Research laboratories that teach robots to handle everyday objects need a five-finger dexterous hand, right-handed, with twenty driven joints, four to a digit. It has to hold tools made for people, be steered by an operator at a distance, and survive being knocked or pushed by learning software. It works indoors and dry, in air at about 25 °C, and people touch it. We expect to make 300 a year.

The hand bolts to an adapter on the user's arm: a 20 mm pilot just under 2 mm high, and on a 30 mm circle four M3 screws, which go 5 mm deep, at 30° to the hand's broad axis and one 3 mm dowel on that axis. The arm's cables end in an XT30 power plug and an ix Industrial Ethernet plug. Its emergency stop cuts the 12 V supply.

The maker is a small robotics firm with its own machining, printing and assembly benches. Around it are foundries, moulders, sheet-metal and finishing shops, and suppliers of motors, gears, bearings and electronics.

| Need | Target or limit |
|---|---|
| Wrist axis to middle fingertip | 160 to 205 mm |
| Mounting face to middle fingertip | 280 mm at most |
| Across the knuckle row | 90 mm at most |
| Across any finger joint | 19 mm at most |
| First 50 mm above the mount | within 55 × 40 mm |
| Mass | 800 g at most |
| Press of each fingertip | 12 N, for 3 s |
| Load held for good on each fingertip, any direction | 0.4 kg |
| Joint speed | 720°/s |
| Finger bend: knuckle, middle, end | 80°, 105°, 80°, closing to a fist |
| Finger swing | 35° each way |
| Thumb | meets the little finger's tip |
| Play at a joint | 1° at most |
| Unpowered joints | yield when pushed |
| Supply | 12 V, 12 A at most |
| Outside surfaces | 55 °C at most |

---

**What a fingertip asks of the knuckle**

The worst press is a straight finger. With axes 16, 38 and 29 mm apart and the contact 20 mm past the last one, 12 N acts 103 mm from the knuckle: 12 × 0.103 = 1.24 N m; the straight thumb's lever is 1 mm longer. The lasting load is 0.4 × 9.81 × 0.103 = 0.40 N m. The first sets gears and peak current, the second sets heat. At 720°/s a joint turns at 120 rpm, so small fast motors need a ratio above 100.

**Where twenty motors can go**

| Choice | Alternative | Why it loses |
|---|---|---|
| Motors in the links and palm | Tendons from the forearm | Twenty 15 mm motors with reducers and spools need three layers of about 30 mm in 55 × 40 mm, which fits only under a short hand. At 6.6 mm radius, 1.24 N m also pulls a tendon with 188 N round each joint on its way, and the friction there hinders yielding |
| Motor along the link, right-angle gear | Motor across the joint | Knuckle motor 16 mm, reducer 7.5 mm and cheeks 3 mm make 26.5 mm. The limit is 19 mm |
| Face gear and planetary reducer | Worm | Module 0.3 on a 4 mm worm with one start has a lead angle of 4°, too flat to be driven backwards |
| Cable coiled inside the joint | Loop over the joint | The middle joint turns 180°. At 6.6 mm radius that is 21 mm of slack standing outside |

So one drive repeats twenty times: a drum 13.2 mm across and wide, with its motor behind it. The two root axes can't cross, since each needs its own drum. They lie 16 mm apart, which leaves a 2.4 mm web in the yoke between them.

The thumb's root motor is turned 16° out of the palm's plane. The thumb's sweep axis leans 11° and tilts 21°, and its knuckle is twisted by 31° so that its pad turns toward the fingers.

**One drive, two ratios**

A 10-tooth pinion drives a 30-tooth face gear, and three planetary stages follow. The ratio is 3 × 37.5 = 112.5, or 3 × 66.7 = 200 at the fingers' swing joints and the little finger's middle joint. Speeds are 13,500 and 24,000 rpm; the motors run at 22,000 to 32,000 rpm without load, and those at 200:1 are all 32,000 rpm types. The drivers cap every joint at the reducer's 1.4 N m.

Motor figures are estimates from stator size. Needed against available, in N m:

| Joint | Lever, mm | 12 N press / peak | 0.4 kg / lasting |
|---|---|---|---|
| Finger knuckle | 103 | 1.24 / 1.40 | 0.40 / 0.44 |
| Finger swing, sideways load | 87 | 1.04 / 1.40 | 0.34 / 0.27 |
| Little finger swing | 83 | 1.00 / 1.05 | 0.33 / 0.27 |
| Finger middle | 49 | 0.59 / 0.97 | 0.19 / 0.21 |
| Finger end | 20 | 0.24 / 0.61 | 0.08 / 0.09 |
| Thumb sweep | 104 | 1.25 / 1.40 | 0.41 / 0.44 |
| Thumb spread | 88 | 1.06 / 1.40 | 0.35 / 0.40 |
| Thumb knuckle | 56 | 0.67 / 1.14 | 0.22 / 0.24 |
| Thumb end | 20 | 0.24 / 1.14 | 0.08 / 0.14 |

The lasting figures give each motor a fixed part of its digit's heat. Held to that, a swing joint that also bears its finger's own weight would carry only about 0.3 kg. But a sideways pull leaves the bending joints almost idle, so the controller lets a digit's four motors share their lasting heat, until a winding reaches 55 °C. Loss grows with the torque's square:

| Joint | 0.4 kg and own weight, N m | Own part, W | Needed, W |
|---|---|---|---|
| Finger swing | 0.36 | 0.5 | 0.5 × (0.36 / 0.27)² = 0.9 |
| Little finger swing | 0.35 | 0.95 | 0.95 × (0.35 / 0.27)² = 1.6 |
| Thumb sweep | 0.45 | 1.6 | 1.6 × (0.45 / 0.44)² = 1.7 |

A long finger's middle motor, of the same size and in the same barrel as the swing motor, already has 0.85 W for good, and the thumb's sweep motor goes only slightly over its part. The little finger's small winding would take 1.7 times its part. Unless a heat run clears that, it needs the other fingers' swing motor, with its 5.5 mm stack, in a barrel 2 mm longer.

The reducer's flange carries one cheek of the next fork. A disc with a three-armed key locks the two together. Its 0.01 mm of play at a 3.3 mm arm gives 0.17° in the cheek and as much in the flange, so discs are picked to a push fit. The other cheek runs on a 4 × 8 × 2 mm bearing in a threaded cap, screwed in until the end play is gone.

**From fingertip to arm**

Each housing's skirt is bonded 6 mm into its barrel. At 1.4 N m of bending, which is harder on it than twist, the bond sees 4 × 1,400 / (π × 13.8² × 6) = 1.6 MPa. Root barrels stand in a milled chassis, whose post runs straight down to the mounting flange and also leads heat into the arm.

With all five tips pressing, 60 N at up to 230 mm above the post's foot makes 13.8 N m. The two M4 screws lie 8 mm from the post's edge and take about 860 N each. The wrist cover carries none of this: its discs bottom in the chassis, so their bolt clamps metal. A bush beside the wrist axis stops the cover from swinging.

**Power through a turning joint**

A flexible circuit winds four turns round each cap's cup. It is 2.4 mm wide, with supply and return one above the other, each 1.9 × 0.035 mm. A 131.5 mm coil has 0.034 Ω a layer, so 3 A through both loses 0.6 W. Side by side, each conductor would have less than half that width.

Each motor has its driver board behind it, and supply and bus run from board to board. A 4 A fuse guards each digit and a 15 A fuse the hand. The controller holds a digit to 3 A and the hand to 12 A.

**Pieces for 300 hands a year**

| Pieces | Material | Process | What it asks of the shape |
|---|---|---|---|
| Joint housings, yokes, forks, tip cores, chassis | aluminium 7075-T6 | milled, anodised | corners a cutter can reach; threads and fitted seats masked |
| Barrels | stainless 303 | turned, then notched | round bores open at an end |
| Drive discs, swing caps | stainless 303 | turned; key and pin holes milled | profile made from bar |
| Side caps, lock bush | 7075-T6 | turned, anodised | one revolved profile |
| Palm and back shells, nails, flange | aluminium 6061-T6 | milled, anodised | pockets open to one face |
| Motor end plates, magnet cups, wrist discs | 6061-T6 | turned | notches after turning |
| Crown wheels | 16MnCr5 | metal injection moulded, hardened, bore ground | flat back to sinter on; 6,000 a year carry the mould |
| Pinion shafts | 16MnCr5 | turned, hobbed, hardened, ground | pinion at a free end |
| Pads | silicone | compression moulded | pocket that strips off its core |
| Wrist cover | PA12 | powder printed | two holes reamed |
| Badge | acrylic | laser cut | flat |
| Boards | FR4 | etched, placed | driver boards round, to fit behind a motor |

Motors, bearings, magnets, sensors, sockets and flexible circuits are bought. A gear maker builds the reducers to our drawing.

**Building it, and getting a digit out again**

Each drive is built as a cartridge: bearing, sensor and reducer into the drum, then shaft, rotor, stator, end plate and board. A picked shim sets the depth of mesh. The cartridge is plugged in before it is bonded into its barrel. Forks slide over the drums and are closed by disc and cap.

The wrist cover slides over the post, and the flange, wrist discs and palm shell follow. Finished digits enter through the palm shell's bores, each held by one M2 screw and a weak retaining compound. Main board and back shell go on last. While plugs are pressed home, a 1 mm fibreglass blade is held under the main board's edge, which lies 1.2 mm above the bosses. Each hand comes with such a blade for repairs. To change a digit, take off the back shell, unplug its lead, remove the screw and pull the barrel out cold. The main board covers the screws of thumb and ring finger, so for these it comes off first.

**Against the brief**

| Target | Verdict |
|---|---|
| Wrist to fingertip | met, 183 mm |
| Overall height | met, 251 mm |
| Knuckle row | met, about 80 mm at the knuckle axes and 84 mm over the yokes |
| Finger joint | met, 16.9 mm over disc and cap, and 18.7 mm at the thumb's root |
| First 50 mm | met, 47 × 30 mm |
| Mass | estimated 680 g; to be weighed |
| 12 N press | torque suffices by estimate, but isn't shown sideways on the little finger, where 1.05 against 1.00 N m is too close for an estimated motor, and the longer motor would give 1.40; about 4 s before the drivers cut back; to be tested |
| 0.4 kg for good | missed sideways on the little finger, which holds about 0.3 kg unless its swing motor's winding proves to bear 1.6 W; else it needs the longer motor. Not yet shown on the other fingers and the thumb: by estimate they just hold it, since a digit's motors share their lasting heat, but the finger knuckles have nothing to spare. Before release a heat run must show 0.4 kg held on every tip, sideways too, with winding and barrel under 55 °C |
| 720°/s | within the motors' estimated speeds; to be tested |
| Bend and swing | met, 90°, 120°, 90° and ±40°, but only with neighbours clear |
| Fist | needs the fingers swung by about 14, 1, −11 and −28° from the pose drawn; to be tested |
| Thumb to little finger | to be tested |
| Play | about 0.7° estimated; to be tested |
| Yields when pushed | no worm and no brake; to be tested |
| 12 V, 12 A | met by the controller's limit, with a 15 A fuse behind it |
| Mount and plugs | met: 20 mm bore 2 mm deep, four M3 threads through 5 mm and a 3 mm dowel hole on a 30 mm circle; XT30 and ix sockets |
| 55 °C | about 43 °C under load and 51 °C on the barrels after presses, estimated; to be tested |
| Knocks | not shown: the drivers can't limit a blow, so its torque must be worked out against the reducer's 1.4 N m, then tried |
| Touched by people | open: 1.4 N m squeezes a finger caught 15 mm from an axis with 93 N, so a safe torque near people must be settled |
| Tools, steered from a distance | commands come by 100 Mbit/s Ethernet; grip on real tools and delay to be tested |

These weak spots stay open:

- Fingers bent with their swings at zero run into each other, so the controller must prevent it.
- Nothing seals the joints but close gaps, so the reducers' trials must include dust.
- Fast reversals return energy that firmware must burn in the windings.
- The reducers and the coils' flex life need trials.
- The main board's edge must be backed by a blade while plugs are pressed home, until the chassis has a rest under it.

design.py (build123d, millimetres) builds the pieces and their assembly, and ends with product, the parts list, where each made piece names the folder of its shop programs. Its other words: bodies: what moves as one, the first standing still; joins: how the copies of a body hold; joints: a tree, each at 0 in the pose drawn; couples: gears, screws, belts and cables; cables: drawn only; order: each copy with the way it comes from, and how far; show: about six seconds of the product at work; stands: false if it is held, hung or bolted down; mounted: what a wall, door or bench holds; yearly: how many are made in a year; spec: the ratings, loads, sizes and flows of such a product; drives: what moves each axis; tools: tool points with their payload. Part 1 of 4:

FILE: design.py
"""Five-finger robot hand, right, with twenty driven joints, on its wrist piece."""

import functools
import math
from collections import namedtuple

from build123d import *


# ---------------------------------------------------------------- skeleton
WRIST_Z = 68  # wrist pivot above the floor; the palm's sizes count from this pivot
KNUCKLE, MIDDLE = 16, 29  # first to second axis; third to fourth
LONG, LITTLE = 38, 34  # second to third axis
Finger = namedtuple("Finger", "root lean roll length swing")
FINGERS = {
    "index": Finger((22.8, -2, 71), 5.7, -9, LONG, 0),
    "middle": Finger((0.2, 0, 74), -0.5, 0, LONG, 0),
    "ring": Finger((-20.4, -2, 65.3), -7, 4, LONG, 0),
    "little": Finger((-38.6, -5.5, 54.5), -15, 13, LITTLE, 3),
}
THUMB_ROOT, THUMB_LEAN, THUMB_TILT = (17, -8.8, 16.5), 11, -21
THUMB_SEAT = 16  # the sweep motor lies this far out of the palm's plane
THUMB_FIRST, THUMB_SECOND, THUMB_TWIST = 32, 36, -31
THUMB_POSE = (29, -24, 19, 5)  # sweep, spread, knuckle, end joint
BEND, SWING, CURL = (-60, 90), (-40, 40), (-60, 120)
SWEEP, SPREAD = (-65, 75), (-85, 40)

# ---------------------------------------------------------------- fits
BOND = 0.03  # play of a seat that takes retaining compound
SEAT = 0.02  # the same for ground seats and for ball bearings, which a press fit would distort
LEAD, THIN_LEAD, EDGE = 0.3, 0.17, 0.1  # lead-in chamfers; what one of 30 degrees takes from a thin wall; broken edges
Screw = namedtuple("Screw", "d pitch head free")
M1_2, M1_6, M2, M3, M4 = Screw(1.2, 0.25, 2, 1.3), Screw(1.6, 0.35, 3, 1.8), Screw(2, 0.4, 3.8, 2.2), Screw(3, 0.5, 5.5, 3.2), Screw(4, 0.7, 7.6, 4.3)
ROOT_HEAD, FOOT_HEAD, COVER_SCREW = M2._replace(head=4.5), M4._replace(head=9), M1_6._replace(head=2.4, free=1.7)  # ISO 10642 twice, and JCIS 10-70 with its small head
M11, M12 = Screw(11, 0.35, 0, 0), Screw(12, 0.5, 0, 0)  # the caps' fine threads, DIN 13

# ---------------------------------------------------------------- the drive, all of its inside
# Its frame: the joint's axis is X, with the bright disc at +X; the motor lies toward -Z; the palm side is -Y.
Size = namedtuple("Size", "outside skirt bore turns rotor bevel")  # barrel, the housing's skirt in it, stator, end turns, rotor, and the barrel's chamfer, across and along
SLIM, STOUT = Size(15, 13.8, 13, 11.2, 6.8, (EDGE, EDGE)), Size(18.6, 16.7, 15, 11.9, 8.2, (0.5, 1.2))  # fingers and thumb
SHORT_STACK, THUMB_STACK, LONG_STACK, SPREAD_STACK, PALM_STACK = 3.5, 4.5, 5.5, 7.5, 10
Bearing = namedtuple("Bearing", "bore outside width flange flange_t")
ROTOR_BEARING = Bearing(2, 5, 1.5, 0, 0)  # 682
INPUT_BEARING, JOINT_BEARING = Bearing(1.5, 4, 1.2, 5, 0.4), Bearing(4, 8, 2, 0, 0)  # F681X and MR84
DRUM_R = 6.6  # half of the drum's diameter and of its width
NECK, NECK_TAPER = 7.2, 30  # axis to barrel; the neck's corners fall to the barrel at this angle
BELLY, FLARE_ANGLE, FLARE_R = 8.6, 42, 7  # the thumb's spread drum swells toward the wrist; it and its yoke leave their circles at this angle, and turn on this radius
LAP = 6  # the skirt round the stator is bonded this far into the barrel: under 2 MPa of shear at the drive's peak torque
KEY_W, KEY_L, KEY_SUNK = 6.9, 1.9, 0.15
REDUCER_D, REDUCER_X, FLANGE_D, FLANGE_X = 11.6, 2.3, 10.6, 5.25  # the last planetary stage lies between these two faces
COLLAR_D, COLLAR_X, FLANGE_PLAY, BALL_D = 12.4, 4.8, 0.06, 0.7  # the reducer's ring swells round the output bearing, whose races lie well outside the flange's screws
REDUCER_NOSE_D, REDUCER_NOSE_X = 8.4, -0.8  # the two fast stages lie in a nose, which passes over the pinion's end
RIB_D, RIB_AT = 1.2, 4.1  # two ribs on the reducer's ring take its torque
WHEEL_ROOM_D, WHEEL_ROOM_X = 10.9, -3.15
RELIEF = 0.2  # beside a bearing's free ring
PINION_WAY, MOTOR_FACE, BEARING_BOSS, STATOR_AT = 3.9, 7.7, 6.4, 7.9
WAY_W, WAY_DEEP, WAY_END, WAY_R = 3.4, 0.4, 15, 5  # the narrow strip's way past the motor and round the drum, to this angle behind its crown; its ends run out round
CROSS_WAY_Z = 5.9  # there the strip goes aside to its coil
COIL_ROOM_D, COIL_ROOM_X, COIL_TURNS, COIL_W = 12.4, -4.1, 4, 2.4  # in the drum's idle face it winds round the cap, like a clock's spring
BEND_COIL, SWING_COIL = 131.5, 137  # its free length; a swing joint's tail leaves further round
STUB_PLAY, STUB_SHOULDER = 0.01, 5  # the joint bearing sits on a stub amid the coil
SENSOR_D, SENSOR_T, SENSOR_SUNK, SENSOR_PLAY = 1.6, 0.6, 0.1, 0.05  # the output sensor lies in the stub's end, on the axis: 60 mT from the cap's magnet, alike at every angle
KEYWAY_W, KEYWAY_R, KEYWAY_X = 1, (1.1, 2.6), -4.45  # its tail passes under the joint bearing
GROOVE_AT, SENSOR_WAY = (2.6, -2.4), 2  # and on (y, z) in a groove of that room's floor
DIVE_X, DIVE_Y, DIVE_END_Y = (-3.6, -1), 5.8, 5  # the slot where sensor and tail enter the drum; only its end, beside the crown wheel's room, goes down to that groove
STRIP_BED, STRIP_BED_Y, STRIP_BED_SUNK = ((3.2, -2.8), (1.2, -0.4)), 6.4, 0.25  # the wide strip lies below the drum's back, where no fork can strike it
MODULE, PINION_TEETH, CROWN_TEETH, PRESSURE_ANGLE = 0.3, 10, 30, 25
BACKLASH, CROWN_PLAY = 0.05, 0.01  # off the pinion's teeth, and off the crown wheel's
PINION_TOP, PINION_W, PINION_NECK, SHAFT_D = 4.4, 1.3, 2.2, 2
CROWN_D, CROWN_BORE, CROWN_BACK, CROWN_T, CROWN_WEB, CROWN_ROOT = 10.5, 8.8, -2.65, 1.38, 0.65, 0.8
SUN_D, CROSS_PIN, PIN_PLAY = 3, 0.8, 0.05  # the reducer's input shaft; its pin drives the crown wheel
SHIM_D, SHIM_T, SUN_PLAY = 2.3, 0.15, 0.2  # a shim under that shaft's shoulder sets the depth of mesh; the shaft has this much room each way in the reducer
CROWN_HUB, CROWN_HUB_T = 4.2, 1.65
END_TURNS, AIR_GAP = 1, 0.2
PLATE_WEB, PLATE_BOSS, PLATE_WAY, PLATE_RIM, PLATE_ROOM, PLATE_LUG = 1, 0.8, 4.4, 1.8, 12, 0.6
WIRE_W, WIRE_Y, WIRE_R = 4.6, 5, 0.8  # notches in the end plate
MAGNET_D, MAGNET_T, MAGNET_GAP, MAGNET_CUP, MAGNET_CUP_L, MAGNET_PLAY = 3, 0.5, 0.1, 3.7, 0.9, 0.05
DRIVER_D, DRIVER_T, DRIVER_FLAT, DRIVER_PLAY = 12.8, 0.8, 5.2, 0.05
BOARD_ROOM, SHIELD_D, SHIELD_T = 1.3, 6, 0.2  # behind a board; two that lie back to back each have a shield against the other motor's magnet
STRIP_SOCKET, SENSOR_SOCKET, TRUNK_PAD, SENSOR_PAD = (3.8, 1.7, 0.6), (3.8, 2.4, 0.9), -4.2, 4.5  # on the board's back: the trunk's lands toward -Y, its socket toward -X, the sensor's toward +Y
PLUG_PADS = {SLIM: 0.7, STOUT: 1.7}  # foam on the plugs of a twin barrel's link; what lies opposite squeezes it by 0.2 and 0.3
PHASE_PITCH, PHASE_Y = 1.2, 5.3  # the winding's three leads
PROBE_HOLES, PROBE_WAY = ((2.4, 4.75), (3.3, 4.3)), 1  # its thermistor's two go straight through a slot in the end plate, and through the board
PINION_RATIO = CROWN_TEETH / PINION_TEETH
Stage = namedtuple("Stage", "module sun ring planets face")  # teeth of sun and ring, the number of planets, and their width
FIRST_STAGE, SLOW_FIRST_STAGE = Stage(0.12, 32, 58, 5, 0.8), Stage(0.15, 12, 48, 4, 0.8)
SECOND_STAGE, LAST_STAGE = Stage(0.15, 21, 49, 5, 1.5), Stage(0.22, 15, 45, 5, 2.4)  # alike in both reducers
Gear = namedtuple("Gear", "name stages ratio efficiency")  # the efficiency includes the crown wheel's
REDUCER, SLOW_REDUCER = (Gear(name, stages, math.prod(s.sun + s.ring for s in stages) / math.prod(s.sun for s in stages), efficiency) for name, stages, efficiency in (
    ("Reducer", (FIRST_STAGE, SECOND_STAGE, LAST_STAGE), 0.78), ("Slow reducer", (SLOW_FIRST_STAGE, SECOND_STAGE, LAST_STAGE), 0.75)))
REDUCER_PEAK = 1.4  # N m; the drivers limit the current to it

# ---------------------------------------------------------------- fork eyes, discs and caps
CHEEK_R, CHEEK_IN, CHEEK_OUT = 6.9, 6.75, 8.15
WEB = 6.8  # axis to the nearest face of a fork's web
DISC_D, DISC_T, DISC_SUNK, DISC_PLAY, DISC_CIRCLE = 11.4, 0.8, 0.5, 0.1, 7.6
STAR_ARM, STAR_W, STAR_R, STAR_IN = 3.3, 2, 1.5, 1  # three arms between the disc's screws carry the joint's torque
STAR_PLAY = 0.01  # each disc is picked to a push fit in its cheek and flange, since this play adds to the joint's backlash
HEAD_SUNK = 0.1
CAP_T, CAP_CUP, CAP_RELIEF_D, CAP_CROWN, CAP_BEVEL = {M11: 1.05, M12: 1.3}, 8.9, 7, 0.3, 1.1
CUP_MOUTH = 0.5  # the cup reaches this far past its bearing, and carries the coil
PIN_HOLE, PIN_HOLE_DEEP = 2, 0.6
TAIL_W, TAIL_R, TAIL_X, TAIL_BED = 3, 0.5, 5.2, 7.15  # the coil's tail leaves by a notch in the idle cheek, and meets the next strip 1 below the cheek's face
SEAL_L, SEAL_T, SEAL_LIP = 1.5, 0.6, 0.3  # clear resin covers their soldered lap, and stays below that face
CABLE_HOLE, GROMMET_WALL = 3.6, 0.25
DIMPLE, DIMPLE_DEEP = 1, 0.5  # fixture holes in yokes and forks

# ---------------------------------------------------------------- yoke and forks
YOKE_FLARE = (7.6, 9.4)  # the swing cheeks grow out of the web between these heights
YOKE_WAIST, YOKE_WAIST_Z = 7.5, (6.6, 7.8)
YOKE_DIMPLE = (5, 9.9)
THUMB_CHEEK = 10.2  # the thumb's yoke reaches this far from its middle on the wrist's side, where its disc lies sunk
YOKE_TAIL, YOKE_STRIP_Z, YOKE_TAB = 6, (7.2, 9.1), -44  # the knuckle's tail runs round the yoke's corner: its notch's reach, its edges, and its angle on the swing cheek
SWING_TAIL, YOKE_LAP = 6.7, 7  # the reach of the swing joint's notch; its tail lies on the other from here on
Fork = namedtuple("Fork", "size web seat floor top arm gusset")  # heights of the web, the barrel's seat, and the floor and the rim of the plug's hollow
MIDDLE_FORK, THUMB_FORK = Fork(SLIM, 9.5, 10.6, 11.7, 12.75, 3.6, 1.8), Fork(STOUT, 9.4, 10.2, 10.8, 14.6, 4.4, 1.8)
PLUG_WALL, ARCH_BACK = 0.85, -3.6  # the plug is bonded into its barrel; the middle fork's is solid ahead of this line, behind its arch
LANDS_ROOM, LANDS_DEEP = 3.2, 0.5  # an oblong on that line stands clear of the trunk's solder lands
TAB_X, TAB_DIMPLE, TAB_TAIL = 7.4, 2, 1.2
SCOOP_PLAY, SCOOP_FROM = 0.06, 7  # the arch makes room for the other barrel when the joint is shut
BROW_Y, BROW_Z = 1.6, 6.9  # a wall behind the middle fork's arch comes down to the drum
OPENING, OPENING_R = ((1.2, 5), (1.2, 7.2), (3.2, 8.5)), 0.8  # the trapezoid in that wall, and in the barrel's tongue behind it

# ---------------------------------------------------------------- barrels
NOTCH_W, NOTCH_DEEP = 7, 2
CHANNEL_W, CHANNEL_DEEP, CHANNEL_DIP, SLOT_W = 4.6, 0.3, 2.6, 1.2  # the wide strip dips through a notch in the rim, so that a forced joint stops on metal
SEAM_W, SEAM_DEEP, SEAM = 0.4, 0.1, 4.8  # the barrels' fine stepped lines, as turned and engraved grooves
WINDOW, WINDOW_ANGLE, THUMB_WINDOW_ANGLE = (3.4, 2.6), -48, 45  # between the two boards of a twin barrel
PORT_ANGLES, PORT_D = (5, 125, 245), 1.4  # open vents over the gap between the boards
THUMB_PORT_ANGLES, THUMB_PORT_D = (135, 225, 315), 1  # the thumb's barrels step their seams at the same angles
LINK_W, LINK_L = 2, 12.2  # the folded slack of that link
TONGUE_Z, TONGUE_FLAT, TONGUE_WINDOW = 7, 0.45, 10.2  # a barrel reaches this near to its fork's axis; the flat spares the wide strip; the window's top
TONGUE_DIP = 0.6  # a notch in the back of the thumb base barrel's rim spares the wide strip, so that the knuckle stops on metal
PILOT_D, PILOT, PILOT_ROOT, BASE_T, PILOT_WAY = 10, 6, 0.8, 0.6, 4.5  # palm barrels; the lead's plug passes through the pilot
EDGE_BARREL, EDGE_FINGERS = 4, ("index", "little")  # the outer two are this much longer, so that their seats lie below the steps of the back's seams
BAND_AT, BAND_W, BAND_DEEP = 17, 2, 0.15  # a branch of the wide strip lies half round the thumb's first barrel
STRIP_T, NARROW_W, WIDE_W = 0.15, 3, 4.2
# The strips that carry a digit's supply have two layers of rolled copper on a core of 0.0125: 12 V on one, its return on the other, and a bus line beside each
STRIP_COPPER, STRIP_EDGE, BUS_W, BUS_GAP = 0.035, 0.15, 0.1, 0.1
TEST_TAB, TEST_HOLE = (0.8, 4), 0.4  # at a wide strip's edge, with a plated hole for each of its four ways

# ---------------------------------------------------------------- fingertips
TIP_BACK, TIP_FRONT, TIP_TOP, TIP_TOP_X, TIP_SHOULDER = 4.2, -3.6, 9.8, 5.6, 7
NOSE_Y, NOSE_X, NOSE_END, NOSE_KNEE, NOSE_SLOPE = (-1.5, 3), (4.5, 3), 22.5, 17.5, 30  # above the knee its front leans back with the pad
TOUCH_T, TOUCH_FROM, TIP_WAY = 1.2, 10.5, 0.4  # the sensor covers the nose's whole front; the depth of its tail's groove
NAIL_SCREW, NAIL_SCREW_Y = (3.6, 8.4), 5.8
PEG_D, PEG_Z, PEG_H = 3, 15, 1  # the nail's peg locks the pad on
# Pad rows: height, half width, palm side, back
PAD_ROWS = ((6, 8.1, -7.5, 7.4), (9, 8.1, -7.5, 7.4), (12, 8.1, -7.1, 7.4), (15, 8, -6.2, 7.4), (18, 7.7, -4.9, 7.3), (20.5, 7.1, -3.5, 7.2),
            (22.5, 6.3, -2, 7.1), (24, 5.3, -0.6, 6.9), (25.1, 4.1, 0.8, 6.6), (25.8, 2.7, 2.2, 6.2), (26.1, 1.3, 3.3, 5.4))
PAD_FULL = 2.2
Tip = namedtuple("Tip", "wide deep long base arch nail_w crown")
FINGERTIP, THUMBTIP = Tip(1, 1, 1, 6.9, 9.6, 12.6, 6.9), Tip(1.1, 1.2, 1.11, 7.9, 11, 13.8, 7.7)
NAIL_ARC, NAIL_HORN, NAIL_ARCH, NAIL_END, NAIL_TIP_R = 10, 5.8, 7.2, 26.4, 60
PLATE_STEP, PLATE_W, PLATE_FROM, PLATE_CORNER = 0.3, 0.86, 15, 3  # the raised plate on the nail

# ---------------------------------------------------------------- palm and wrist
# Skin rows: height, edge of the little finger's side (x, y), edge of the thumb's side (x, y), palm and back between them
SKIN = (
    (-53, (-22, -4), (22.6, -4), (-15.6, -17.7, -18.6, -18.9, -18.6, -17.7, -15.6), (7.6, 10.2, 10.9, 10.2, 7.6)),
    (-42, (-22.1, -4), (21.6, -4), (-15, -16.9, -17.7, -18, -17.7, -16.9, -15), (7, 9.3, 10, 9.3, 7)),
    (-31, (-22.3, -4), (20.2, -4), (-14, -15.7, -16.5, -16.7, -16.5, -15.7, -14), (6, 8.1, 8.7, 8.1, 6)),
    (-20, (-22.9, -4), (19.1, -4), (-13.6, -15.2, -16, -16.2, -16, -15.2, -13.6), (5.6, 7.9, 8.5, 7.9, 5.6)),
    (-9, (-26.3, -4.5), (20.6, -3.5), (-13.8, -15.7, -16.6, -16.9, -16.8, -16.1, -14.2), (6.4, 9.6, 10.8, 10.2, 7)),
    (2, (-30.7, -5), (21.7, -2.5), (-14.4, -16, -16.7, -17, -17.3, -17, -14.8), (7, 10.3, 11.4, 11.2, 8.4)),
    (13, (-35.5, -5.5), (23.6, -2), (-15.2, -16, -15.8, -15.7, -16.9, -17.8, -15), (7, 10.3, 11.3, 11.2, 8.8)),
    (24, (-39.9, -5.5), (26.2, -2), (-15.2, -15.2, -14.3, -14, -15.3, -17.2, -14.8), (6, 10.1, 11.2, 11.1, 8.6)),
    (35, (-42.9, -5.5), (28.3, -2), (-14.9, -14.3, -12, -10.3, -10.3, -13.2, -13.2), (4.8, 9.5, 11, 11, 8.3)),
    (46, (-45.7, -5.5), (29.8, -2), (-14.7, -13.7, -11.3, -9.5, -9.2, -11, -12), (4, 8.4, 10.7, 10.8, 7.9)),
    (57, (-48.4, -5.5), (31.1, -2), (-14.4, -13.4, -11.4, -9.8, -9.4, -10.6, -11.5), (3.6, 7.4, 10.5, 10.7, 7.7)),
    (68, (-51, -5.5), (32.3, -2), (-14, -13, -11.3, -9.8, -9.3, -10.2, -11.2), (3.4, 7, 10.3, 10.5, 7.6)),
)
EDGE_R, EDGE_FULL, SKIN_POINTS = 9, 0.69, 40
SHELL_WALL, SHELL_GAP, SEAM_GAP, ROOM_R = 1.2, 0.3, 0.12, 3.1
TOP_DROP, STEP_R, RIM_R = 7.6, 1.55, 1  # knuckle axis to the palm's top; the corners of its steps and of the seams', and the blend round it
TERRACES = {"little": (-16, 8.9), "ring": (-7.9, 10.2), "middle": (-10.2, 8.5), "index": (-10.4, 14)}  # across each root
RIM_STEP, RIM_STEP_Y, RIM_STEP_W, RIM_STEP_R = 1, -3, 17.3, 4.1  # ahead of this line the rim gives way to a shut knuckle
# The palm shell wraps round both sides, and the back shell lies between its two stepped seams; each as (x, z), from the top down.
THUMB_SEAM, LITTLE_SEAM = ((26.2, 69), (23.6, 43.8), (26.8, 42.8), (21.4, 13)), ((-43.4, 56), (-36.9, 28.8), (-38.2, 26.4), (-34.8, 8))
BACK_EDGE, BACK_EDGE_R = ((0, 0), (17.9, 5.9), (18, 19.4), (30, 18)), 2  # its lower edge on the thumb's side: a lobe beside the pivot, and the thumb's opening
BACK_FILLS = (((4, -2), (13, 4), (4, 7)), ((-12, 0), (-5, -5), (-3, 7), (-9, 7)))  # the wrist piece rises to that edge on both sides of the pivot
# The palm shell's room and its floors
ROOM = ((3, 0.4), (12.8, 7.6), (12.8, 28.5), (40, 28.5), (40, 58.2), (-8, 58.2), (-10.5, 53.5), (-26, 51.5), (-28, 44), (-50, 38.2), (-50, 15.9), (-31, 19.4), (-30, 0), (-10, -12), (3, -12))
ROOM_Y, WELL, WELL_Y = -7.3, ((-27, 16.5), (-14, 8.5), (4, 10.5), (4, 22), (-27, 22)), -12.8
LEDGES = ((((0, -9), (40, -9), (40, 32), (0, 32)), 6.2), (((16.4, 11.4), (40, 11.4), (40, 32), (16.4, 32)), 3), (((-50, 5), (-25, 5), (-25, 21), (-50, 16.4)), -0.6))  # heel, thumb's roof and corner
WINDOWS, WINDOWS_Y = {"index": (-2.8, 8), "little": (-8, 1.8)}, -0.6  # across the outer barrels, where the top wall would be too thin, it is open
ROOT_WAY = 15.4
NOTCH_X, NOTCH_Z, NOTCH_R = -8.7, (-11.4, 9.6), (STEP_R, ROOM_R)  # the thumb's opening, from its sweep axis
WRIST_LINE = ((-56, 12), (-34, 14), (-27.4, 13.4), (-20, 9.6), (-14, 4.6), (-6, -3.4))
HEEL, SHOULDER = ((6, -0.1), (13.3, 5.2), (36, 21)), (36, -6)
EAR_R, EAR_Y, EAR_BLEND, HUB_Y, HUB_R = 7.5, (-17.8, 11.9), (4, 2.6), (-12.5, 7), 6.4
LOCK_AT, LOCK_D, LOCK_T, LOCK_STEM, LOCK_Y, LOCK_EAR = (-11.3, 4.3), 8.4, 1.2, 5.5, 10.9, 4.6
WRIST_WALL, WRIST_FLOOR, WRIST_PLAY, STEM_IN = 2.6, 3, 0.3, 2
FOOT_T, FOOT_SCREW_X, FOOT_SCREW_L, DOWEL_D, DOWEL_L, DOWEL_Y = 15, 5, 20, 2, 8, 5.5  # the flange under the wrist piece
FOOT, FOOT_R, FOOT_FLOOR, FOOT_RIM, FOOT_WALL, ISLAND, ISLAND_R = (47, 30), 13, 5, 13.5, 1, 16, 1.5  # it is a tray; the post stands on its island
LID_T, LID_GAP, LID_RIM = 1.6, 0.2, 6  # the wrist piece's foot covers it, but for the leads' way
WRIST_BOARD_Z, WRIST_BOARD_T, WRIST_BOARD_PLAY, WRIST_BOARD_SCREW, WRIST_BOSS = 7, 1.2, 0.2, (17, 8), 4.4  # the sockets' board lies round the island on four bosses
MOUNT_PILOT, MOUNT_SUNK, MOUNT_CIRCLE, MOUNT_ANGLE, MOUNT_Y, MOUNT_DOWEL = 20, 2, 30, 30, -4, 3  # takes the adapter that goes with the user's arm, whose screws go 5 deep
XT30, XT30_X, XT30_BACK, XT30_PITCH, XT30_PIN, XT30_LEGS = (9, 9.9, 5.2), -10.45, 4.1, 5, 1.6, (10, 11.3)  # Amass XT30PW-M: body, its pins' place, and its legs
IX, IX_X, IX_PITCH, IX_TAIL, IX_LEGS = (12, 9.2, 4.6), 11.5, 0.5, 1.1, ((2, 8), 10.2)  # ix Industrial, IEC 61076-3-124: shell, its back's place, its tails and its legs
INLET_PLAY = 0.15  # round each in its window of the rim
POWER_HOLE, PAIR_HOLE = (-10.4, 6.2), (-13.6, 8)  # a supply wire and a twisted pair rise from each side of that board, all on the little finger's side of the post
WRIST_DISC_D, WRIST_DISC_T, WRIST_STEM, WRIST_BOLT, BOLT_SEAT = 14.6, 1.8, 9, 30, 11.6
BADGE_AT, BADGE, BADGE_R, BADGE_Y, BADGE_T, BADGE_FRAME = (-8, 18.6), (26, 12), 3.5, 10.9, 0.8, (1, 0.6)
PALM_SCREWS = (((-8.8, 47.8), ROOM_Y), ((-5.8, 15.4), WELL_Y))  # place, and the face of the chassis that the shell sits on
BACK_SCREWS = (((16.8, 60.7), 6.8), ((-32.2, 46.3), 3.5), ((15.2, 8.4), 6.2), ((-33.5, 15.9), -0.6))  # and the face of the palm shell that the back shell sits on
POST_WEBS = (96, 105, -54, 215)  # their bosses run out to its edge in these directions
PALM_SEAT, BACK_SEAT, PAN_HEAD = 0.8, 0.9, 0.5  # screw heads above that face
PALM_POST, BACK_POST, TAPPED, LUG = 4.6, 4.2, 5, 4
# Chassis and main board
CHASSIS_Y, CHASSIS_R, ROOT_SCREW, ROOT_SCREW_L, ROOT_SCREW_Y, ROOT_SUNK = (-6, 0), 1.6, 3, 4, 6.75, 3
CHASSIS = ((14.5, 34), (15.5, 44), (13, 49.6), (-5, 49.6), (-6, 51), (-12, 51), (-13, 41), (-22, 40), (-27.5, 33), (-23.5, 26), (-23.5, 11), (-14, -1), (-3, -5), (4, -3), (1, 4), (-4, 8), (-4, 33.5))
CHASSIS_WINDOWS, WINDOW_R = (((0.5, 41.3), (8, 4.6)), ((-17, 32.9), (8, 4.6)), ((-15.8, 20), (5.6, 11))), 2.1
BOSSES = {"index": (-7, 4.2), "middle": (-6.2, 6.2), "ring": (-6.2, 6.2), "little": (-4.2, 8)}  # a block round each finger's pilot, across its axis
BOSS_Y, BOSS_CHEEK = (-6, 7), (5.9, 4.2)  # its palm side and back; the outer two are stepped to this half width and height, under the shells' round sides
THUMB_BOSS, THUMB_BOSS_Y = ((-13, 12.2), (-4, 11.4), (-4, 25.6), (-13, 26.4)), (-9.7, 5)
RIBS, RIB_Y = (((3, 44), (9, 39.5), (17, 38), (17, 43), (12, 49.6), (3, 49.6)), ((-16, 36.5), (-7.6, 36.2), (-6, 41), (-3.7, 43.2), (-3.7, 49.6), (-11.5, 49.6), (-11.5, 43.5), (-16, 40.5))), 4.2  # between the bosses
POST_X, POST_Y, POST_END, POST_TOP = 10, (-12, 4), FOOT_T - WRIST_Z, ((10, -6), (5, -2.8))  # the post carries the hand's loads and heat down to the flange
POST_TAPPED = 10
ARM, ARM_Y = ((3, 1.2), (11.3, 8.6), (11.3, 17.1), (7.1, 17.1), (7.1, 10.5), (1, 6)), 3  # to the main board's third screw
MAIN_X, MAIN_Z, MAIN_Y, MAIN_T, MAIN_R = (-20, 12), (12, 41), 6.2, 0.8, 1.5
MAIN_SCREWS, MAIN_POST = ((-7.6, 38), (-11.6, 26.4), (9.2, 15)), 4.2
DATA_SOCKET, PLUG_LOOP = (6.6, 4.4, 1.6), 4.2
PLUGS = {"index": (8.2, 37.6, 0), "middle": (0, 37.6, 0), "ring": (-16.6, 37, 90), "thumb": (-16.6, 29.6, 90), "little": (-16.6, 22.2, 90), "data": (-6.4, 15.3, 180)}
POWER_AT = ((-18.4, 13.7), (-15.8, 13.7))

LOW, HIGH = (Align.CENTER, Align.CENTER, Align.MIN), (Align.CENTER, Align.CENTER, Align.MAX)
ACROSS = Rot(0, 90, 0)  # turns a round piece's Z onto the joint's axis
FACING = Rot(90, 0, 0)  # turns it toward the palm side
BEHIND = Rot(-90, 0, 0)


# ================================================================ helpers
def outline(points, radius=0):
    """A closed polygon, its corners rounded."""
    with BuildSketch() as sketch:
        Polygon(*points, align=None)
        if radius:
            fillet(sketch.vertices(), radius)
    face = sketch.face()
    return face if face.normal_at().Z > 0 else -face


def slot(at, angle, length, width):
    """An oblong that starts round one point."""
    with BuildSketch() as sketch:
        with Locations(Pos(at) * Rot(0, 0, angle) * Pos(length / 2, 0)):
            SlotCenterToCenter(length, width)
    return sketch.face()


def slot_between(a, b, width):
    return slot(a, math.degrees(math.atan2(b[1] - a[1], b[0] - a[0])), math.dist(a, b), width)


def turned(profile):
    """A body of revolution about Z, from its (radius, height) corners."""
    with BuildPart() as part:
        revolve(Plane.XZ * outline(profile), Axis.Z)
    return part.part


def prism(face, y0, y1):
    """An (x, z) outline drawn out from y0 to y1."""
    return Solid.extrude(Plane.XZ.offset(-y0) * face, (0, y1 - y0, 0))


def rod(at, d, y0, y1):
    """A cylinder along Y at (x, z)."""
    return Solid.make_cylinder(d / 2, y1 - y0, Plane((at[0], y0, at[1]), z_dir=(0, 1, 0)))


def countersink(screw, sunk=HEAD_SUNK, deep=5):
    """The room for a countersunk screw whose head's top is at z = 0."""
    return turned([(0, sunk), (screw.head / 2 + sunk, sunk), (screw.free / 2, screw.free / 2 - screw.head / 2), (screw.free / 2, -deep), (0, -deep)])


def polar(radius, angle):
    return radius * math.cos(math.radians(angle)), radius * math.sin(math.radians(angle))


def mirrored(points):
    return [*points, *[(-x, y) for x, y in reversed(points)]]


def flare(r, out, length):
    """A swelling that leaves a circle of that radius on its tangent, and runs on toward +Y at x = out."""
    (x, y), slope = polar(r, FLARE_ANGLE - 90), math.tan(math.radians(FLARE_ANGLE))
    with BuildSketch() as sketch:
        Polygon((0, 0), (x, y), (out, y + (out - x) * slope), (out, length), (0, length), align=None)
        fillet(sketch.vertices().group_by(Axis.X)[-1].sort_by(Axis.Y)[0], FLARE_R)
    return sketch.face()


def motor_end(stack):
    """From the joint's axis to the end of the windings."""
    return STATOR_AT + stack + END_TURNS


def drive_end(stack):
    """From the joint's axis to the back of the driver board."""
    return motor_end(stack) + PLATE_WEB + PLATE_RIM + DRIVER_T


def slot_at(stack):
    """From the joint's axis to the mouth of the sensor's socket, and so to the barrel's slot."""
    return drive_end(stack) + SENSOR_SOCKET[2] / 2


DISC_ANGLES = (0, 120, 240)
DISC_SCREWS = [polar(DISC_CIRCLE / 2, a) for a in DISC_ANGLES]
DISC_X = CHEEK_OUT - DISC_SUNK
CAP_X = {screw: CHEEK_OUT - thick for screw, thick in CAP_T.items()}
KEYWAY = [polar(r, math.degrees(math.atan2(*GROOVE_AT[::-1]))) for r in KEYWAY_R]
DIVE_END = [(DIVE_X[0] - (SENSOR_WAY - KEYWAY_W) / 2, GROOVE_AT[1] + way * (SENSOR_WAY - KEYWAY_W) / 2) for way in (-1, 1)]
SENSOR_X = SENSOR_SUNK - DRUM_R  # the sensor's face
PROBE_SLOT = [(WIRE_R - WIRE_W / 2, PHASE_Y), (-PROBE_HOLES[1][0], PROBE_HOLES[1][1])]  # from the phases' notch; the plate lies turned over
PALM_SHOULDER = drive_end(PALM_STACK) + BOARD_ROOM + BASE_T
STUB_X = JOINT_BEARING.width - CHEEK_IN  # the stub's shoulder
CUP_AT = ROTOR_BEARING.width - PLATE_BOSS + MAGNET_GAP  # the magnet's cup, from the end of the windings


# ================================================================ the drive
def way_floor(size):
    """The floor (y, z) of the narrow strip's way, from the stator's face up to where it meets the drum."""
    r, y = DRUM_R - WAY_DEEP - 0.1, size.bore / 2 - WAY_DEEP
    turn = math.atan2(NECK, y) - math.acos(r / math.hypot(y, NECK))
    return r, [(-y, -STATOR_AT), *([(-y, -NECK)] if turn < -0.01 else []), (-r * math.cos(turn), -r * math.sin(turn))]


def way_run_out(r, length):
    """Where the way's floor leaves its circle behind the crown, and a point on its tangent, as (y, z)."""
    (y, z), (dy, dz) = polar(r, 90 - WAY_END), polar(length, -WAY_END)
    return (y, z), (y + dy, z + dz)


def key_outline(size):
    """The strip's way parts it into two lugs."""
    with BuildSketch() as sketch:
        Circle(neck_radius(size) - KEY_SUNK)
        Rectangle(KEY_W, size.outside, align=(Align.CENTER, Align.MAX), mode=Mode.INTERSECT)
    return sketch.face()


def strip_bed():
    """On the drum's back, as (x, z)."""
    return outline(mirrored([(STRIP_BED[0][0], -NECK - STRIP_BED_SUNK), *STRIP_BED]), 1)


def gear_room():
    """Half section of the drum's inside, as (radius, x)."""
    collar, big, seat, step = (COLLAR_D + BOND) / 2, (REDUCER_D + BOND) / 2, (INPUT_BEARING.outside + SEAT) / 2, COLLAR_X - EDGE
    floor = WHEEL_ROOM_X + INPUT_BEARING.flange_t - INPUT_BEARING.width - RELIEF
    return [(0, DRUM_R), (collar + EDGE, DRUM_R), (collar, DRUM_R - THIN_LEAD), (collar, step), (big + THIN_LEAD, step), (big, step - LEAD), (big, REDUCER_X),
            (WHEEL_ROOM_D / 2, REDUCER_X), (WHEEL_ROOM_D / 2, WHEEL_ROOM_X), (seat + THIN_LEAD, WHEEL_ROOM_X), (seat, WHEEL_ROOM_X - LEAD), (seat, floor), (0, floor)]


def coil_room():
    """The same of its idle face."""
    stub = (JOINT_BEARING.bore - STUB_PLAY) / 2
    return [(stub - THIN_LEAD, -DRUM_R), (stub, LEAD - DRUM_R), (stub, STUB_X), (STUB_SHOULDER / 2, STUB_X), (STUB_SHOULDER / 2, COIL_ROOM_X), (COIL_ROOM_D / 2, COIL_ROOM_X), (COIL_ROOM_D / 2, -DRUM_R)]


def motor_room(size):
    """Half section of the neck's and the skirt's inside, as (radius, z)."""
    seat, turns, floor, groove = (ROTOR_BEARING.outside + SEAT) / 2, size.turns / 2 + 0.1, ROTOR_BEARING.width - MOTOR_FACE, END_TURNS + 0.1 - STATOR_AT
    return [(0, -PINION_TOP), (PINION_WAY / 2, -PINION_TOP), (PINION_WAY / 2, floor), (seat, floor), (seat, LEAD - MOTOR_FACE), (seat + THIN_LEAD, -MOTOR_FACE), (BEARING_BOSS / 2, -MOTOR_FACE),
            (BEARING_BOSS / 2, groove), (turns, groove), (turns, -STATOR_AT), (size.bore / 2, -STATOR_AT), (size.bore / 2, -NECK - LAP), (0, -NECK - LAP)]


def neck_radius(size):
    """Where the neck's cone meets the barrel's end."""
    return size.outside / 2 + EDGE - size.bevel[0]


@functools.cache
def housing(size, belly=None):
    """The joint's drum, with the neck and the keyed skirt that holds the stator and enters the barrel."""
    (r, floor), rim = way_floor(size), neck_radius(size)
    end, out = way_run_out(r, r)
    with BuildPart() as part:
        with BuildSketch(Plane.YZ):
            Circle(DRUM_R)
            Rectangle(2 * DRUM_R, NECK, align=(Align.CENTER, Align.MAX))
            if belly:
                add(flare(DRUM_R, belly, NECK), rotation=180)
        extrude(amount=DRUM_R, both=True)
        with Locations((0, 0, -NECK)):
            Cone(rim, rim + 2 * NECK * math.tan(math.radians(NECK_TAPER)), 2 * NECK, align=LOW, mode=Mode.INTERSECT)
            Cylinder((size.skirt - BOND) / 2, LAP, align=HIGH)
        extrude(Plane.XY.offset(-NECK) * key_outline(size), KEY_L, dir=(0, 0, -1))
        with BuildSketch(Plane.YZ):
            with BuildLine():
                Polyline(end, out, (out[0], 2 * r), (-2 * r, 2 * r), (-2 * r, floor[0][1]), *floor)
                ThreePointArc(floor[-1], (0, r), end)
            make_face()
            with Locations((floor[0][0] - WAY_R, floor[0][1])):
                Circle(WAY_R)
        extrude(amount=WAY_W / 2, both=True, mode=Mode.SUBTRACT)
        with Locations(Pos(-WAY_W / 2, 0, CROSS_WAY_Z + WAY_R) * ACROSS):
            Cylinder(WAY_R, WAY_W, align=HIGH, mode=Mode.SUBTRACT)
        add([ACROSS * turned(gear_room()), ACROSS * turned(coil_room()), turned(motor_room(size))], mode=Mode.SUBTRACT)
        with Locations(*[Pos(REDUCER_X, y, -RIB_AT) * ACROSS for y in (-RIB_AT, RIB_AT)]):
            Cylinder((RIB_D + 0.05) / 2, DRUM_R - REDUCER_X, align=LOW, mode=Mode.SUBTRACT)
        with Locations(Pos(SENSOR_X + SENSOR_T, 0, 0) * ACROSS):
            Cylinder((SENSOR_D + SENSOR_PLAY) / 2, SENSOR_T + SENSOR_SUNK, align=HIGH, mode=Mode.SUBTRACT)
        extrude(Plane.YZ.offset(KEYWAY_X) * slot_between(*KEYWAY, KEYWAY_W), DRUM_R + KEYWAY_X, dir=(-1, 0, 0), mode=Mode.SUBTRACT)
        extrude(Plane.YZ.offset(COIL_ROOM_X) * slot(GROOVE_AT, 0, SENSOR_WAY, SENSOR_WAY), SENSOR_T, dir=(1, 0, 0), mode=Mode.SUBTRACT)
        add([prism(strip_bed(), STRIP_BED_Y, size.outside), prism(slot((DIVE_X[0], GROOVE_AT[1]), 0, DIVE_X[1] - DIVE_X[0], SENSOR_WAY), DIVE_Y, DRUM_R)], mode=Mode.SUBTRACT)
        add(prism(slot_between(*DIVE_END, KEYWAY_W), DIVE_END_Y, DRUM_R), mode=Mode.SUBTRACT)
    return part.part


PITCH_R = MODULE * PINION_TEETH / 2
BASE_R = PITCH_R * math.cos(math.radians(PRESSURE_ANGLE))


def gap_section(r):
    """At each radius the crown wheel is the rack that rolls with the pinion there: its flanks lean further toward the rim."""
    lean, pressure = math.acos(BASE_R * PINION_RATIO / r), math.radians(PRESSURE_ANGLE)
    tooth = math.pi / 2 / PINION_TEETH + math.tan(pressure) - pressure
    half = lambda z: (BASE_R * (lean + tooth) + (CROWN_BACK + z) * math.sin(lean)) / math.cos(lean) + CROWN_PLAY / 2
    return Wire.make_polygon([(r, y, z) for y, z in mirrored([(half(z), z) for z in (CROWN_ROOT, CROWN_T + 0.01)])])


def tooth_gap():
    """One gap of the crown wheel, along +X."""
    inner, outer = CROWN_BORE / 2 - 0.05, CROWN_D / 2 + 0.01
    return Solid.make_loft([gap_section(inner + (outer - inner) * k / 4) for k in range(5)])


def crown_profile(bore):
    return [(bore / 2, 0), (CROWN_D / 2, 0), (CROWN_D / 2, CROWN_T), (CROWN_BORE / 2, CROWN_T), (CROWN_BORE / 2, CROWN_WEB), (CROWN_HUB / 2, CROWN_WEB), (CROWN_HUB / 2, CROWN_HUB_T),
            (bore / 2 + THIN_LEAD, CROWN_HUB_T), (bore / 2, CROWN_HUB_T - LEAD)]


@functools.cache
def make_crown_wheel(bore=SUN_D + SEAT):
    """Face gear on the reducer's input. Housing and gear are gauged, and a shim is picked that puts the teeth within 0.015 of their place; they would bind at 0.04.
    The input's journal is then bonded in its bearing, which holds it both ways, and the mesh is greased before the pinion goes in."""
    with BuildPart() as part:
        add(turned(crown_profile(bore)))
        with PolarLocations(0, CROWN_TEETH):
            add(tooth_gap(), mode=Mode.SUBTRACT)
        with Locations((0, 0, CROWN_HUB_T)):
            Box(CROWN_HUB + 1, CROSS_PIN + PIN_PLAY, CROSS_PIN, align=HIGH, mode=Mode.SUBTRACT)
    return part.part

def pinion_outline():
    pitch, base, root, tip = PITCH_R, BASE_R, PITCH_R - 1.25 * MODULE, PITCH_R + MODULE
    involute = lambda r: math.degrees(math.tan(a := math.acos(base / r)) - a)
    half = lambda r: 90 / PINION_TEETH - math.degrees(BACKLASH / 2 / pitch) + involute(pitch) - involute(max(r, base))
    step, edges = 360 / PINION_TEETH, []
    for a in (k * step for k in range(PINION_TEETH)):
        up, down = ([polar(r, a + way * half(r)) for r in (base, (base + tip) / 2, tip)] for way in (-1, 1))
        floor = polar(root + 0.1, a + half(base)), polar(root, a + step / 2), polar(root + 0.1, a + step - half(base))
        edges += [Edge.make_three_point_arc(*up), Edge.make_line(up[2], down[2]), Edge.make_three_point_arc(*down[::-1]),
                  Edge.make_line(down[0], floor[0]), Edge.make_three_point_arc(*floor), Edge.make_line(floor[2], polar(base, a + step - half(base)))]
    return Face(Wire(edges))


def shaft_profile(stack):
    """The pinion's blank and its shaft, from the pinion's end at z = 0 downward."""
    tip, shoulder = MODULE * (PINION_TEETH + 2) / 2, PINION_TOP + ROTOR_BEARING.width - MOTOR_FACE
    end = PINION_TOP - motor_end(stack) - CUP_AT - MAGNET_CUP_L + MAGNET_T
    return [(0, 0), (tip, 0), (tip, -PINION_W), (PINION_NECK / 2, -PINION_W), (PINION_NECK / 2, shoulder), (SHAFT_D / 2, shoulder), (SHAFT_D / 2, end + EDGE), (SHAFT_D / 2 - EDGE, end), (0, end)]


@functools.cache
def pinion_shaft(stack):
    with BuildPart() as part:
        add(turned([(0, -PINION_W), *shaft_profile(stack)[3:]]))
        extrude(pinion_outline(), PINION_W, dir=(0, 0, -1))
    return part.part


def magnet_cup_profile():
    shaft, magnet, floor = (SHAFT_D + MAGNET_PLAY) / 2, (MAGNET_D + MAGNET_PLAY) / 2, MAGNET_CUP_L - MAGNET_T
    return [(shaft, 0), (MAGNET_CUP / 2, 0), (MAGNET_CUP / 2, MAGNET_CUP_L), (magnet, MAGNET_CUP_L), (magnet, floor), (shaft, floor)]


@functools.cache
def make_magnet_cup():
    """Centres the solid magnet on the shaft's end."""
    return turned(magnet_cup_profile())


def plate_profile(size):
    """From the face on the windings at z = 0 toward the driver board; the boss enters the stator's bore."""
    r, boss, seat = (size.bore - BOND) / 2, (size.rotor - BOND) / 2 + AIR_GAP, (ROTOR_BEARING.outside + SEAT) / 2
    top, shoulder = PLATE_WEB + PLATE_RIM + PLATE_LUG, ROTOR_BEARING.width - PLATE_BOSS
    return [(boss - LEAD, -PLATE_BOSS), (boss, LEAD - PLATE_BOSS), (boss, 0), (r, 0), (r, top - LEAD), (r - THIN_LEAD, top), (PLATE_ROOM / 2, top), (PLATE_ROOM / 2, PLATE_WEB),
            (PLATE_WAY / 2, PLATE_WEB), (PLATE_WAY / 2, shoulder), (seat, shoulder), (seat, LEAD - PLATE_BOSS), (seat + THIN_LEAD, -PLATE_BOSS)]


def board_outline(d=DRIVER_D, play=0):
    with BuildSketch() as sketch:
        Circle(d / 2 + play)
        with Locations((0, -DRIVER_FLAT - play)):
            Rectangle(2 * d, d, align=(Align.CENTER, Align.MAX), mode=Mode.SUBTRACT)
    return sketch.face()


def board_seat(size):
    """A pocket in the thumb's plate; on the finger's only two lugs are left at the flat, and the bore round it centres the board."""
    return board_outline(DRIVER_D if size == STOUT else size.outside, DRIVER_PLAY)


@functools.cache
def end_plate(size):
    """Carries the rotor's rear bearing, and the driver board on its rim, which the anodising insulates."""
    with BuildPart() as part:
        add(turned(plate_profile(size)))
        extrude(Plane.XY.offset(PLATE_WEB + PLATE_RIM) * board_seat(size), PLATE_LUG, mode=Mode.SUBTRACT)
        with BuildSketch():
            with Locations(*[(0, way * (WIRE_Y + 2)) for way in (-1, 1)]):
                RectangleRounded(WIRE_W, 4, WIRE_R)
            add(slot_between(*PROBE_SLOT, PROBE_WAY))
        extrude(amount=4, both=True, mode=Mode.SUBTRACT)
    return part.part


@functools.cache
def make_driver_board():
    with BuildPart() as part:
        extrude(board_outline(), DRIVER_T)
    return part.part


def star_drive(play=0):
    with BuildSketch() as sketch:
        add([slot((0, 0), a + 60, STAR_ARM, STAR_W + play) for a in DISC_ANGLES])
        fillet(sketch.vertices().sort_by_distance((0, 0, 0))[:3], STAR_R - play / 2)
    return sketch.face()


def disc_profile():
    return [(0, 0), (DISC_D / 2, 0), (DISC_D / 2, DISC_T - 2 * EDGE), (DISC_D / 2 - 2 * EDGE, DISC_T), (0, DISC_T)]


STAR_L = DISC_X - CHEEK_IN + STAR_IN


@functools.cache
def make_drive_disc():
    """Clamps a fork's cheek to the reducer's flange, and keys the two together."""
    with BuildPart() as part:
        add(turned(disc_profile()))
        extrude(star_drive(-STAR_PLAY), STAR_L, dir=(0, 0, -1))
        chamfer(part.faces().sort_by(Axis.Z)[0].edges(), LEAD)
        with Locations(*[(x, y, DISC_T - HEAD_SUNK) for x, y in DISC_SCREWS]):
            add(countersink(M1_2), mode=Mode.SUBTRACT)
    return part.part


def cap_profile(screw):
    """From the thread's inner end at z = 0; the cup for the joint bearing points down, and the magnet lies in its floor."""
    r, seat, magnet, floor, top = screw.d / 2, (JOINT_BEARING.outside + SEAT) / 2, (MAGNET_D + MAGNET_PLAY) / 2, CHEEK_IN - CAP_X[screw], CAP_T[screw] + CAP_CROWN
    end, relief = floor - JOINT_BEARING.width - CUP_MOUTH, floor + RELIEF
    return [(0, relief + MAGNET_T), (magnet, relief + MAGNET_T), (magnet, relief), (CAP_RELIEF_D / 2, relief), (CAP_RELIEF_D / 2, floor), (seat, floor), (seat, end + LEAD), (seat + EDGE, end),
            (CAP_CUP / 2, end), (CAP_CUP / 2, 0), (r - 2 * EDGE, 0), (r, 2 * EDGE), (r, CAP_T[screw]), (r - CAP_BEVEL, top), (0, top)]


@functools.cache
def make_side_cap():
    """Holds the idle cheek's bearing. A rubber-faced driver runs it in until that bearing has no end play, and thread locker keeps it there."""
    return turned(cap_profile(M11))


PIN_HOLES = [polar(DISC_CIRCLE / 2, a) for a in (100, 280)]


@functools.cache
def make_swing_cap():
    """The bright cap behind a swing joint, which a pin spanner sets in the same way."""
    with BuildPart() as part:
        add(turned(cap_profile(M12)))
        with Locations(*[(x, y, CAP_T[M12] + CAP_CROWN) for x, y in PIN_HOLES]):
            Cylinder(PIN_HOLE / 2, PIN_HOLE_DEEP, align=HIGH, mode=Mode.SUBTRACT)
    return part.part


# ================================================================ forks
@functools.cache
def eyes(reach, turn=0, screw=M11):
    """What is cut from a pair of cheeks: the disc's seat at +X, the cap's thread at -X, and there the tail's notch to that reach."""
    with BuildPart() as part:
        with Locations((0, 0, DISC_X)):
            Cylinder((DISC_D + DISC_PLAY) / 2, THUMB_CHEEK - DISC_X, align=LOW)
        extrude(Plane.XY.offset(DISC_X) * star_drive(), DISC_X - DRUM_R, dir=(0, 0, -1))
        with Locations(*[(x, y, DRUM_R) for x, y in DISC_SCREWS]):
            Cylinder(M1_2.free / 2, DISC_X - DRUM_R, align=LOW)
        with Locations((0, 0, -DRUM_R)):
            Cylinder(screw.d / 2, CHEEK_OUT - DRUM_R, align=HIGH)
        with BuildSketch(Plane.XY.offset(-TAIL_X)):
            RectangleRounded(reach, TAIL_W, TAIL_R, rotation=turn, align=(Align.MAX, Align.CENTER))
        extrude(amount=TAIL_X - CHEEK_OUT)
    return ACROSS * part.part


SWING_FRAME = Location(Plane((0, 0, 0), x_dir=(0, -1, 0), z_dir=(0, 0, -1)))
TURNED_OVER = Rot(0, 180, 0)


def yoke_flank(width, start, end):
    """The knuckle's tail, or its groove, as (y, z): up from the cap, and along the web to the back."""
    low, high = YOKE_STRIP_Z if width == COIL_W else (YOKE_STRIP_Z[0] - EDGE, YOKE_STRIP_Z[0] - EDGE + width)
    return [(-width / 2, start), (width / 2, start), (width / 2, low), (end, low), (end, high), (-width / 2, high)]


def yoke_back(width, start, end):
    """Its end on the swing cheek, or that groove, as (x, z): from the cap down to the corner."""
    with BuildSketch() as sketch:
        with Locations(Pos(0, KNUCKLE) * Rot(0, 0, YOKE_TAB) * Pos(0, -start)):
            Rectangle(width, end - start, align=(Align.CENTER, Align.MAX))
    return sketch.face()


@functools.cache
def yoke(cheek):
    """Two forks back to back, a quarter turn apart. cheek: from its middle to the face of the driven cheek."""
    top = KNUCKLE + CHEEK_R
    with BuildPart() as part:
        with BuildSketch(Plane.YZ):
            Circle(CHEEK_R)
            add(outline(mirrored([(CHEEK_R, 0), (CHEEK_R, YOKE_FLARE[0]), (CHEEK_OUT, YOKE_FLARE[1]), (CHEEK_OUT, top + 1)])))
            with Locations((0, KNUCKLE - WEB)):
                Rectangle(2 * CHEEK_IN, KNUCKLE, align=(Align.CENTER, Align.MIN), mode=Mode.SUBTRACT)
        extrude(amount=cheek + 1, both=True)
        with BuildSketch(Plane.XZ):
            with Locations((0, KNUCKLE)):
                Circle(CHEEK_R)
                if cheek > CHEEK_OUT:
                    add(-flare(CHEEK_R, cheek, top + 1).mirror(Plane.XZ))
            add(outline(mirrored([(CHEEK_OUT, -CHEEK_R - 1), (CHEEK_OUT, YOKE_WAIST_Z[0]), (YOKE_WAIST, YOKE_WAIST_Z[1]), (CHEEK_R, KNUCKLE)])))
            with Locations((0, WEB)):
                Rectangle(2 * CHEEK_IN, KNUCKLE, align=(Align.CENTER, Align.MAX), mode=Mode.SUBTRACT)
        extrude(amount=CHEEK_OUT + 1, both=True, mode=Mode.INTERSECT)
        add(eyes(YOKE_TAIL), mode=Mode.SUBTRACT)
        add(Pos(0, 0, KNUCKLE) * SWING_FRAME * eyes(SWING_TAIL, YOKE_TAB, M12), mode=Mode.SUBTRACT)
        extrude(Plane.YZ.offset(-TAIL_BED) * outline(yoke_flank(TAIL_W, 0, KNUCKLE), 1), 2, dir=(-1, 0, 0), mode=Mode.SUBTRACT)
        add(prism(yoke_back(TAIL_W, 0, KNUCKLE), TAIL_BED, KNUCKLE), mode=Mode.SUBTRACT)
        with Locations(*[Pos(x, way * CHEEK_OUT, YOKE_DIMPLE[1]) * FACING for x in (-YOKE_DIMPLE[0], YOKE_DIMPLE[0]) for way in (-1, 1)]):
            Cylinder(DIMPLE / 2, 2 * DIMPLE_DEEP, mode=Mode.SUBTRACT)
    return part.part


THUMB_FORK_TURN = 90 - THUMB_TWIST
SCOOPS = {fork: Rot(180 - shut, 0, 0) * Pos(0, 0, SCOOP_FROM) for fork, shut in ((MIDDLE_FORK, CURL[1]), (THUMB_FORK, BEND[1]))}


def scoop(fork):
    """The room that the other barrel takes when the joint is shut."""
    return SCOOPS[fork] * Solid.make_cylinder(fork.size.outside / 2 + SCOOP_PLAY, KNUCKLE)


def opening(top):
    """As (x, z) of the middle fork."""
    with BuildSketch() as sketch:
        add(outline(mirrored([*OPENING, (OPENING[-1][0], top)])))
        fillet(sketch.vertices().filter_by(lambda corner: corner.Y > max(OPENING[-1][1] - EDGE, 0) and corner.Y != MIDDLE_FORK.web), OPENING_R)
    return sketch.face()


def plug_hollow(fork):
    """The thumb's goes round the drive's end plate; the middle fork's takes only the sockets behind the driver board."""
    with BuildSketch() as sketch:
        Circle(fork.size.skirt / 2 - PLUG_WALL)
        if fork == MIDDLE_FORK:
            with Locations((0, ARCH_BACK)):
                Rectangle(fork.size.skirt, fork.size.skirt, align=(Align.CENTER, Align.MAX), mode=Mode.SUBTRACT)
            fillet(sketch.vertices().group_by(Axis.Y)[0], 2)
    return sketch.face()


def lands_room():
    return slot((-LANDS_ROOM / 2, ARCH_BACK), 0, LANDS_ROOM, LANDS_ROOM)


def gate_turn(fork):
    """Where the barrel's wide strip passes the plug's wall, from the fork's back."""
    return -THUMB_FORK_TURN if fork == THUMB_FORK else 0


@functools.cache
def plug_fork(fork):
    """The fork of a middle segment or of the thumb's first: tabs and a hollow plug that the barrel sits on."""
    tab, hollow = TAB_X + (fork.size.outside - SLIM.outside) / 2, fork.top - fork.floor
    with BuildPart() as part:
        with BuildSketch(Plane.YZ):
            Circle(CHEEK_R)
            Rectangle(2 * fork.arm, fork.seat, align=(Align.CENTER, Align.MIN))
        extrude(amount=CHEEK_OUT, both=True)
        front = [(min(tab, CHEEK_OUT), fork.seat), (CHEEK_OUT, CHEEK_R + 0.5), (CHEEK_OUT, -CHEEK_R), (CHEEK_IN, -CHEEK_R), (CHEEK_IN, fork.web - fork.gusset), (CHEEK_IN - fork.gusset, fork.web)]
        extrude(Plane.XZ * outline(mirrored(front)), CHEEK_R + 1, both=True, mode=Mode.INTERSECT)
        with Locations((0, 0, fork.web)):
            Cylinder((fork.size.skirt - BOND) / 2, fork.top - fork.web, align=LOW)
        if fork == MIDDLE_FORK:
            brow = outline(mirrored([(CHEEK_IN, BROW_Z), (CHEEK_IN, fork.web)])) - opening(fork.web)
            add([prism(half, BROW_Y, fork.arm) for half in brow.faces()])
            add(scoop(fork), mode=Mode.SUBTRACT)
            extrude(Plane.XY.offset(fork.top) * lands_room(), -LANDS_DEEP, mode=Mode.SUBTRACT)
        extrude(Plane.XY.offset(fork.floor) * plug_hollow(fork), hollow, mode=Mode.SUBTRACT)
        with Locations(Pos(0, 0, fork.top) * Rot(0, 0, gate_turn(fork))):
            Cylinder(CABLE_HOLE / 2, fork.top - fork.web, align=HIGH, mode=Mode.SUBTRACT)
            Box(CHANNEL_W, fork.size.bore, hollow, align=(Align.CENTER, Align.MIN, Align.MAX), mode=Mode.SUBTRACT)
        add(eyes(fork.web - TAB_TAIL), mode=Mode.SUBTRACT)
        with Locations(*[Pos(way * CHEEK_OUT, y, fork.web - 0.6) * ACROSS for y in (-TAB_DIMPLE, TAB_DIMPLE) for way in (-1, 1)]):
            Cylinder(DIMPLE / 2, 3 * DIMPLE_DEEP, mode=Mode.SUBTRACT)
    return part.part


# ================================================================ barrels
# A barrel lies along Z with the axis of its outer drive at z = 0, as that drive's housing does.
Barrel = namedtuple("Barrel", "size length stack seams steps window inner")  # stack: its motor's; window: an angle; inner: the frame of a second, like drive
Step = namedtuple("Step", "angle seam to width")  # where a seam steps aside


def twin(size, length, stack, steps, window, frame):
    seams = (NECK + SEAM, *([length / 2 - 1] if size == SLIM else []), length - NECK - SEAM)
    return Barrel(size, length - NECK, stack, seams, tuple(Step(angle, seams[k], seams[k] + by, width) for angle, k, by, width in steps), window, Pos(0, 0, -length) * frame)


LONG_BARREL = twin(SLIM, LONG, LONG_STACK, [(90, -1, -1.2, 3)], WINDOW_ANGLE, SWING_FRAME)
LITTLE_BARREL = twin(SLIM, LITTLE, SHORT_STACK, [(90, -1, -1.2, 3)], WINDOW_ANGLE, SWING_FRAME)
THUMB_BARREL = twin(STOUT, THUMB_SECOND, THUMB_STACK, [(angle, k, by, 4) for angle in THUMB_PORT_ANGLES for k, by in ((0, 2.5), (1, -2.5))], THUMB_WINDOW_ANGLE, TURNED_OVER)
MIDDLE_BARREL = Barrel(SLIM, MIDDLE - TONGUE_Z, SHORT_STACK, (NECK + SEAM,), (), None, None)
THUMB_BASE_BARREL = Barrel(STOUT, THUMB_FIRST - TONGUE_Z, SPREAD_STACK, (NECK + SEAM,), tuple(Step(angle, NECK + SEAM, NECK + SEAM - 2.5, 4) for angle in THUMB_PORT_ANGLES), None, None)
FORK_ENDS = {MIDDLE_BARREL: (MIDDLE_FORK, Pos(0, 0, -MIDDLE)), THUMB_BASE_BARREL: (THUMB_FORK, Pos(0, 0, -THUMB_FIRST) * Rot(0, 0, THUMB_FORK_TURN))}  # a barrel's fork, and its frame there
PORTS = {SLIM: (PORT_ANGLES, PORT_D), STOUT: (THUMB_PORT_ANGLES, THUMB_PORT_D)}


def barrel_grooves(barrel):
    """Place, width and depth of each."""
    return [(z, SEAM_W, SEAM_DEEP) for z in barrel.seams] + [(BAND_AT, BAND_W + 0.5, BAND_DEEP)] * (barrel == THUMB_BASE_BARREL)
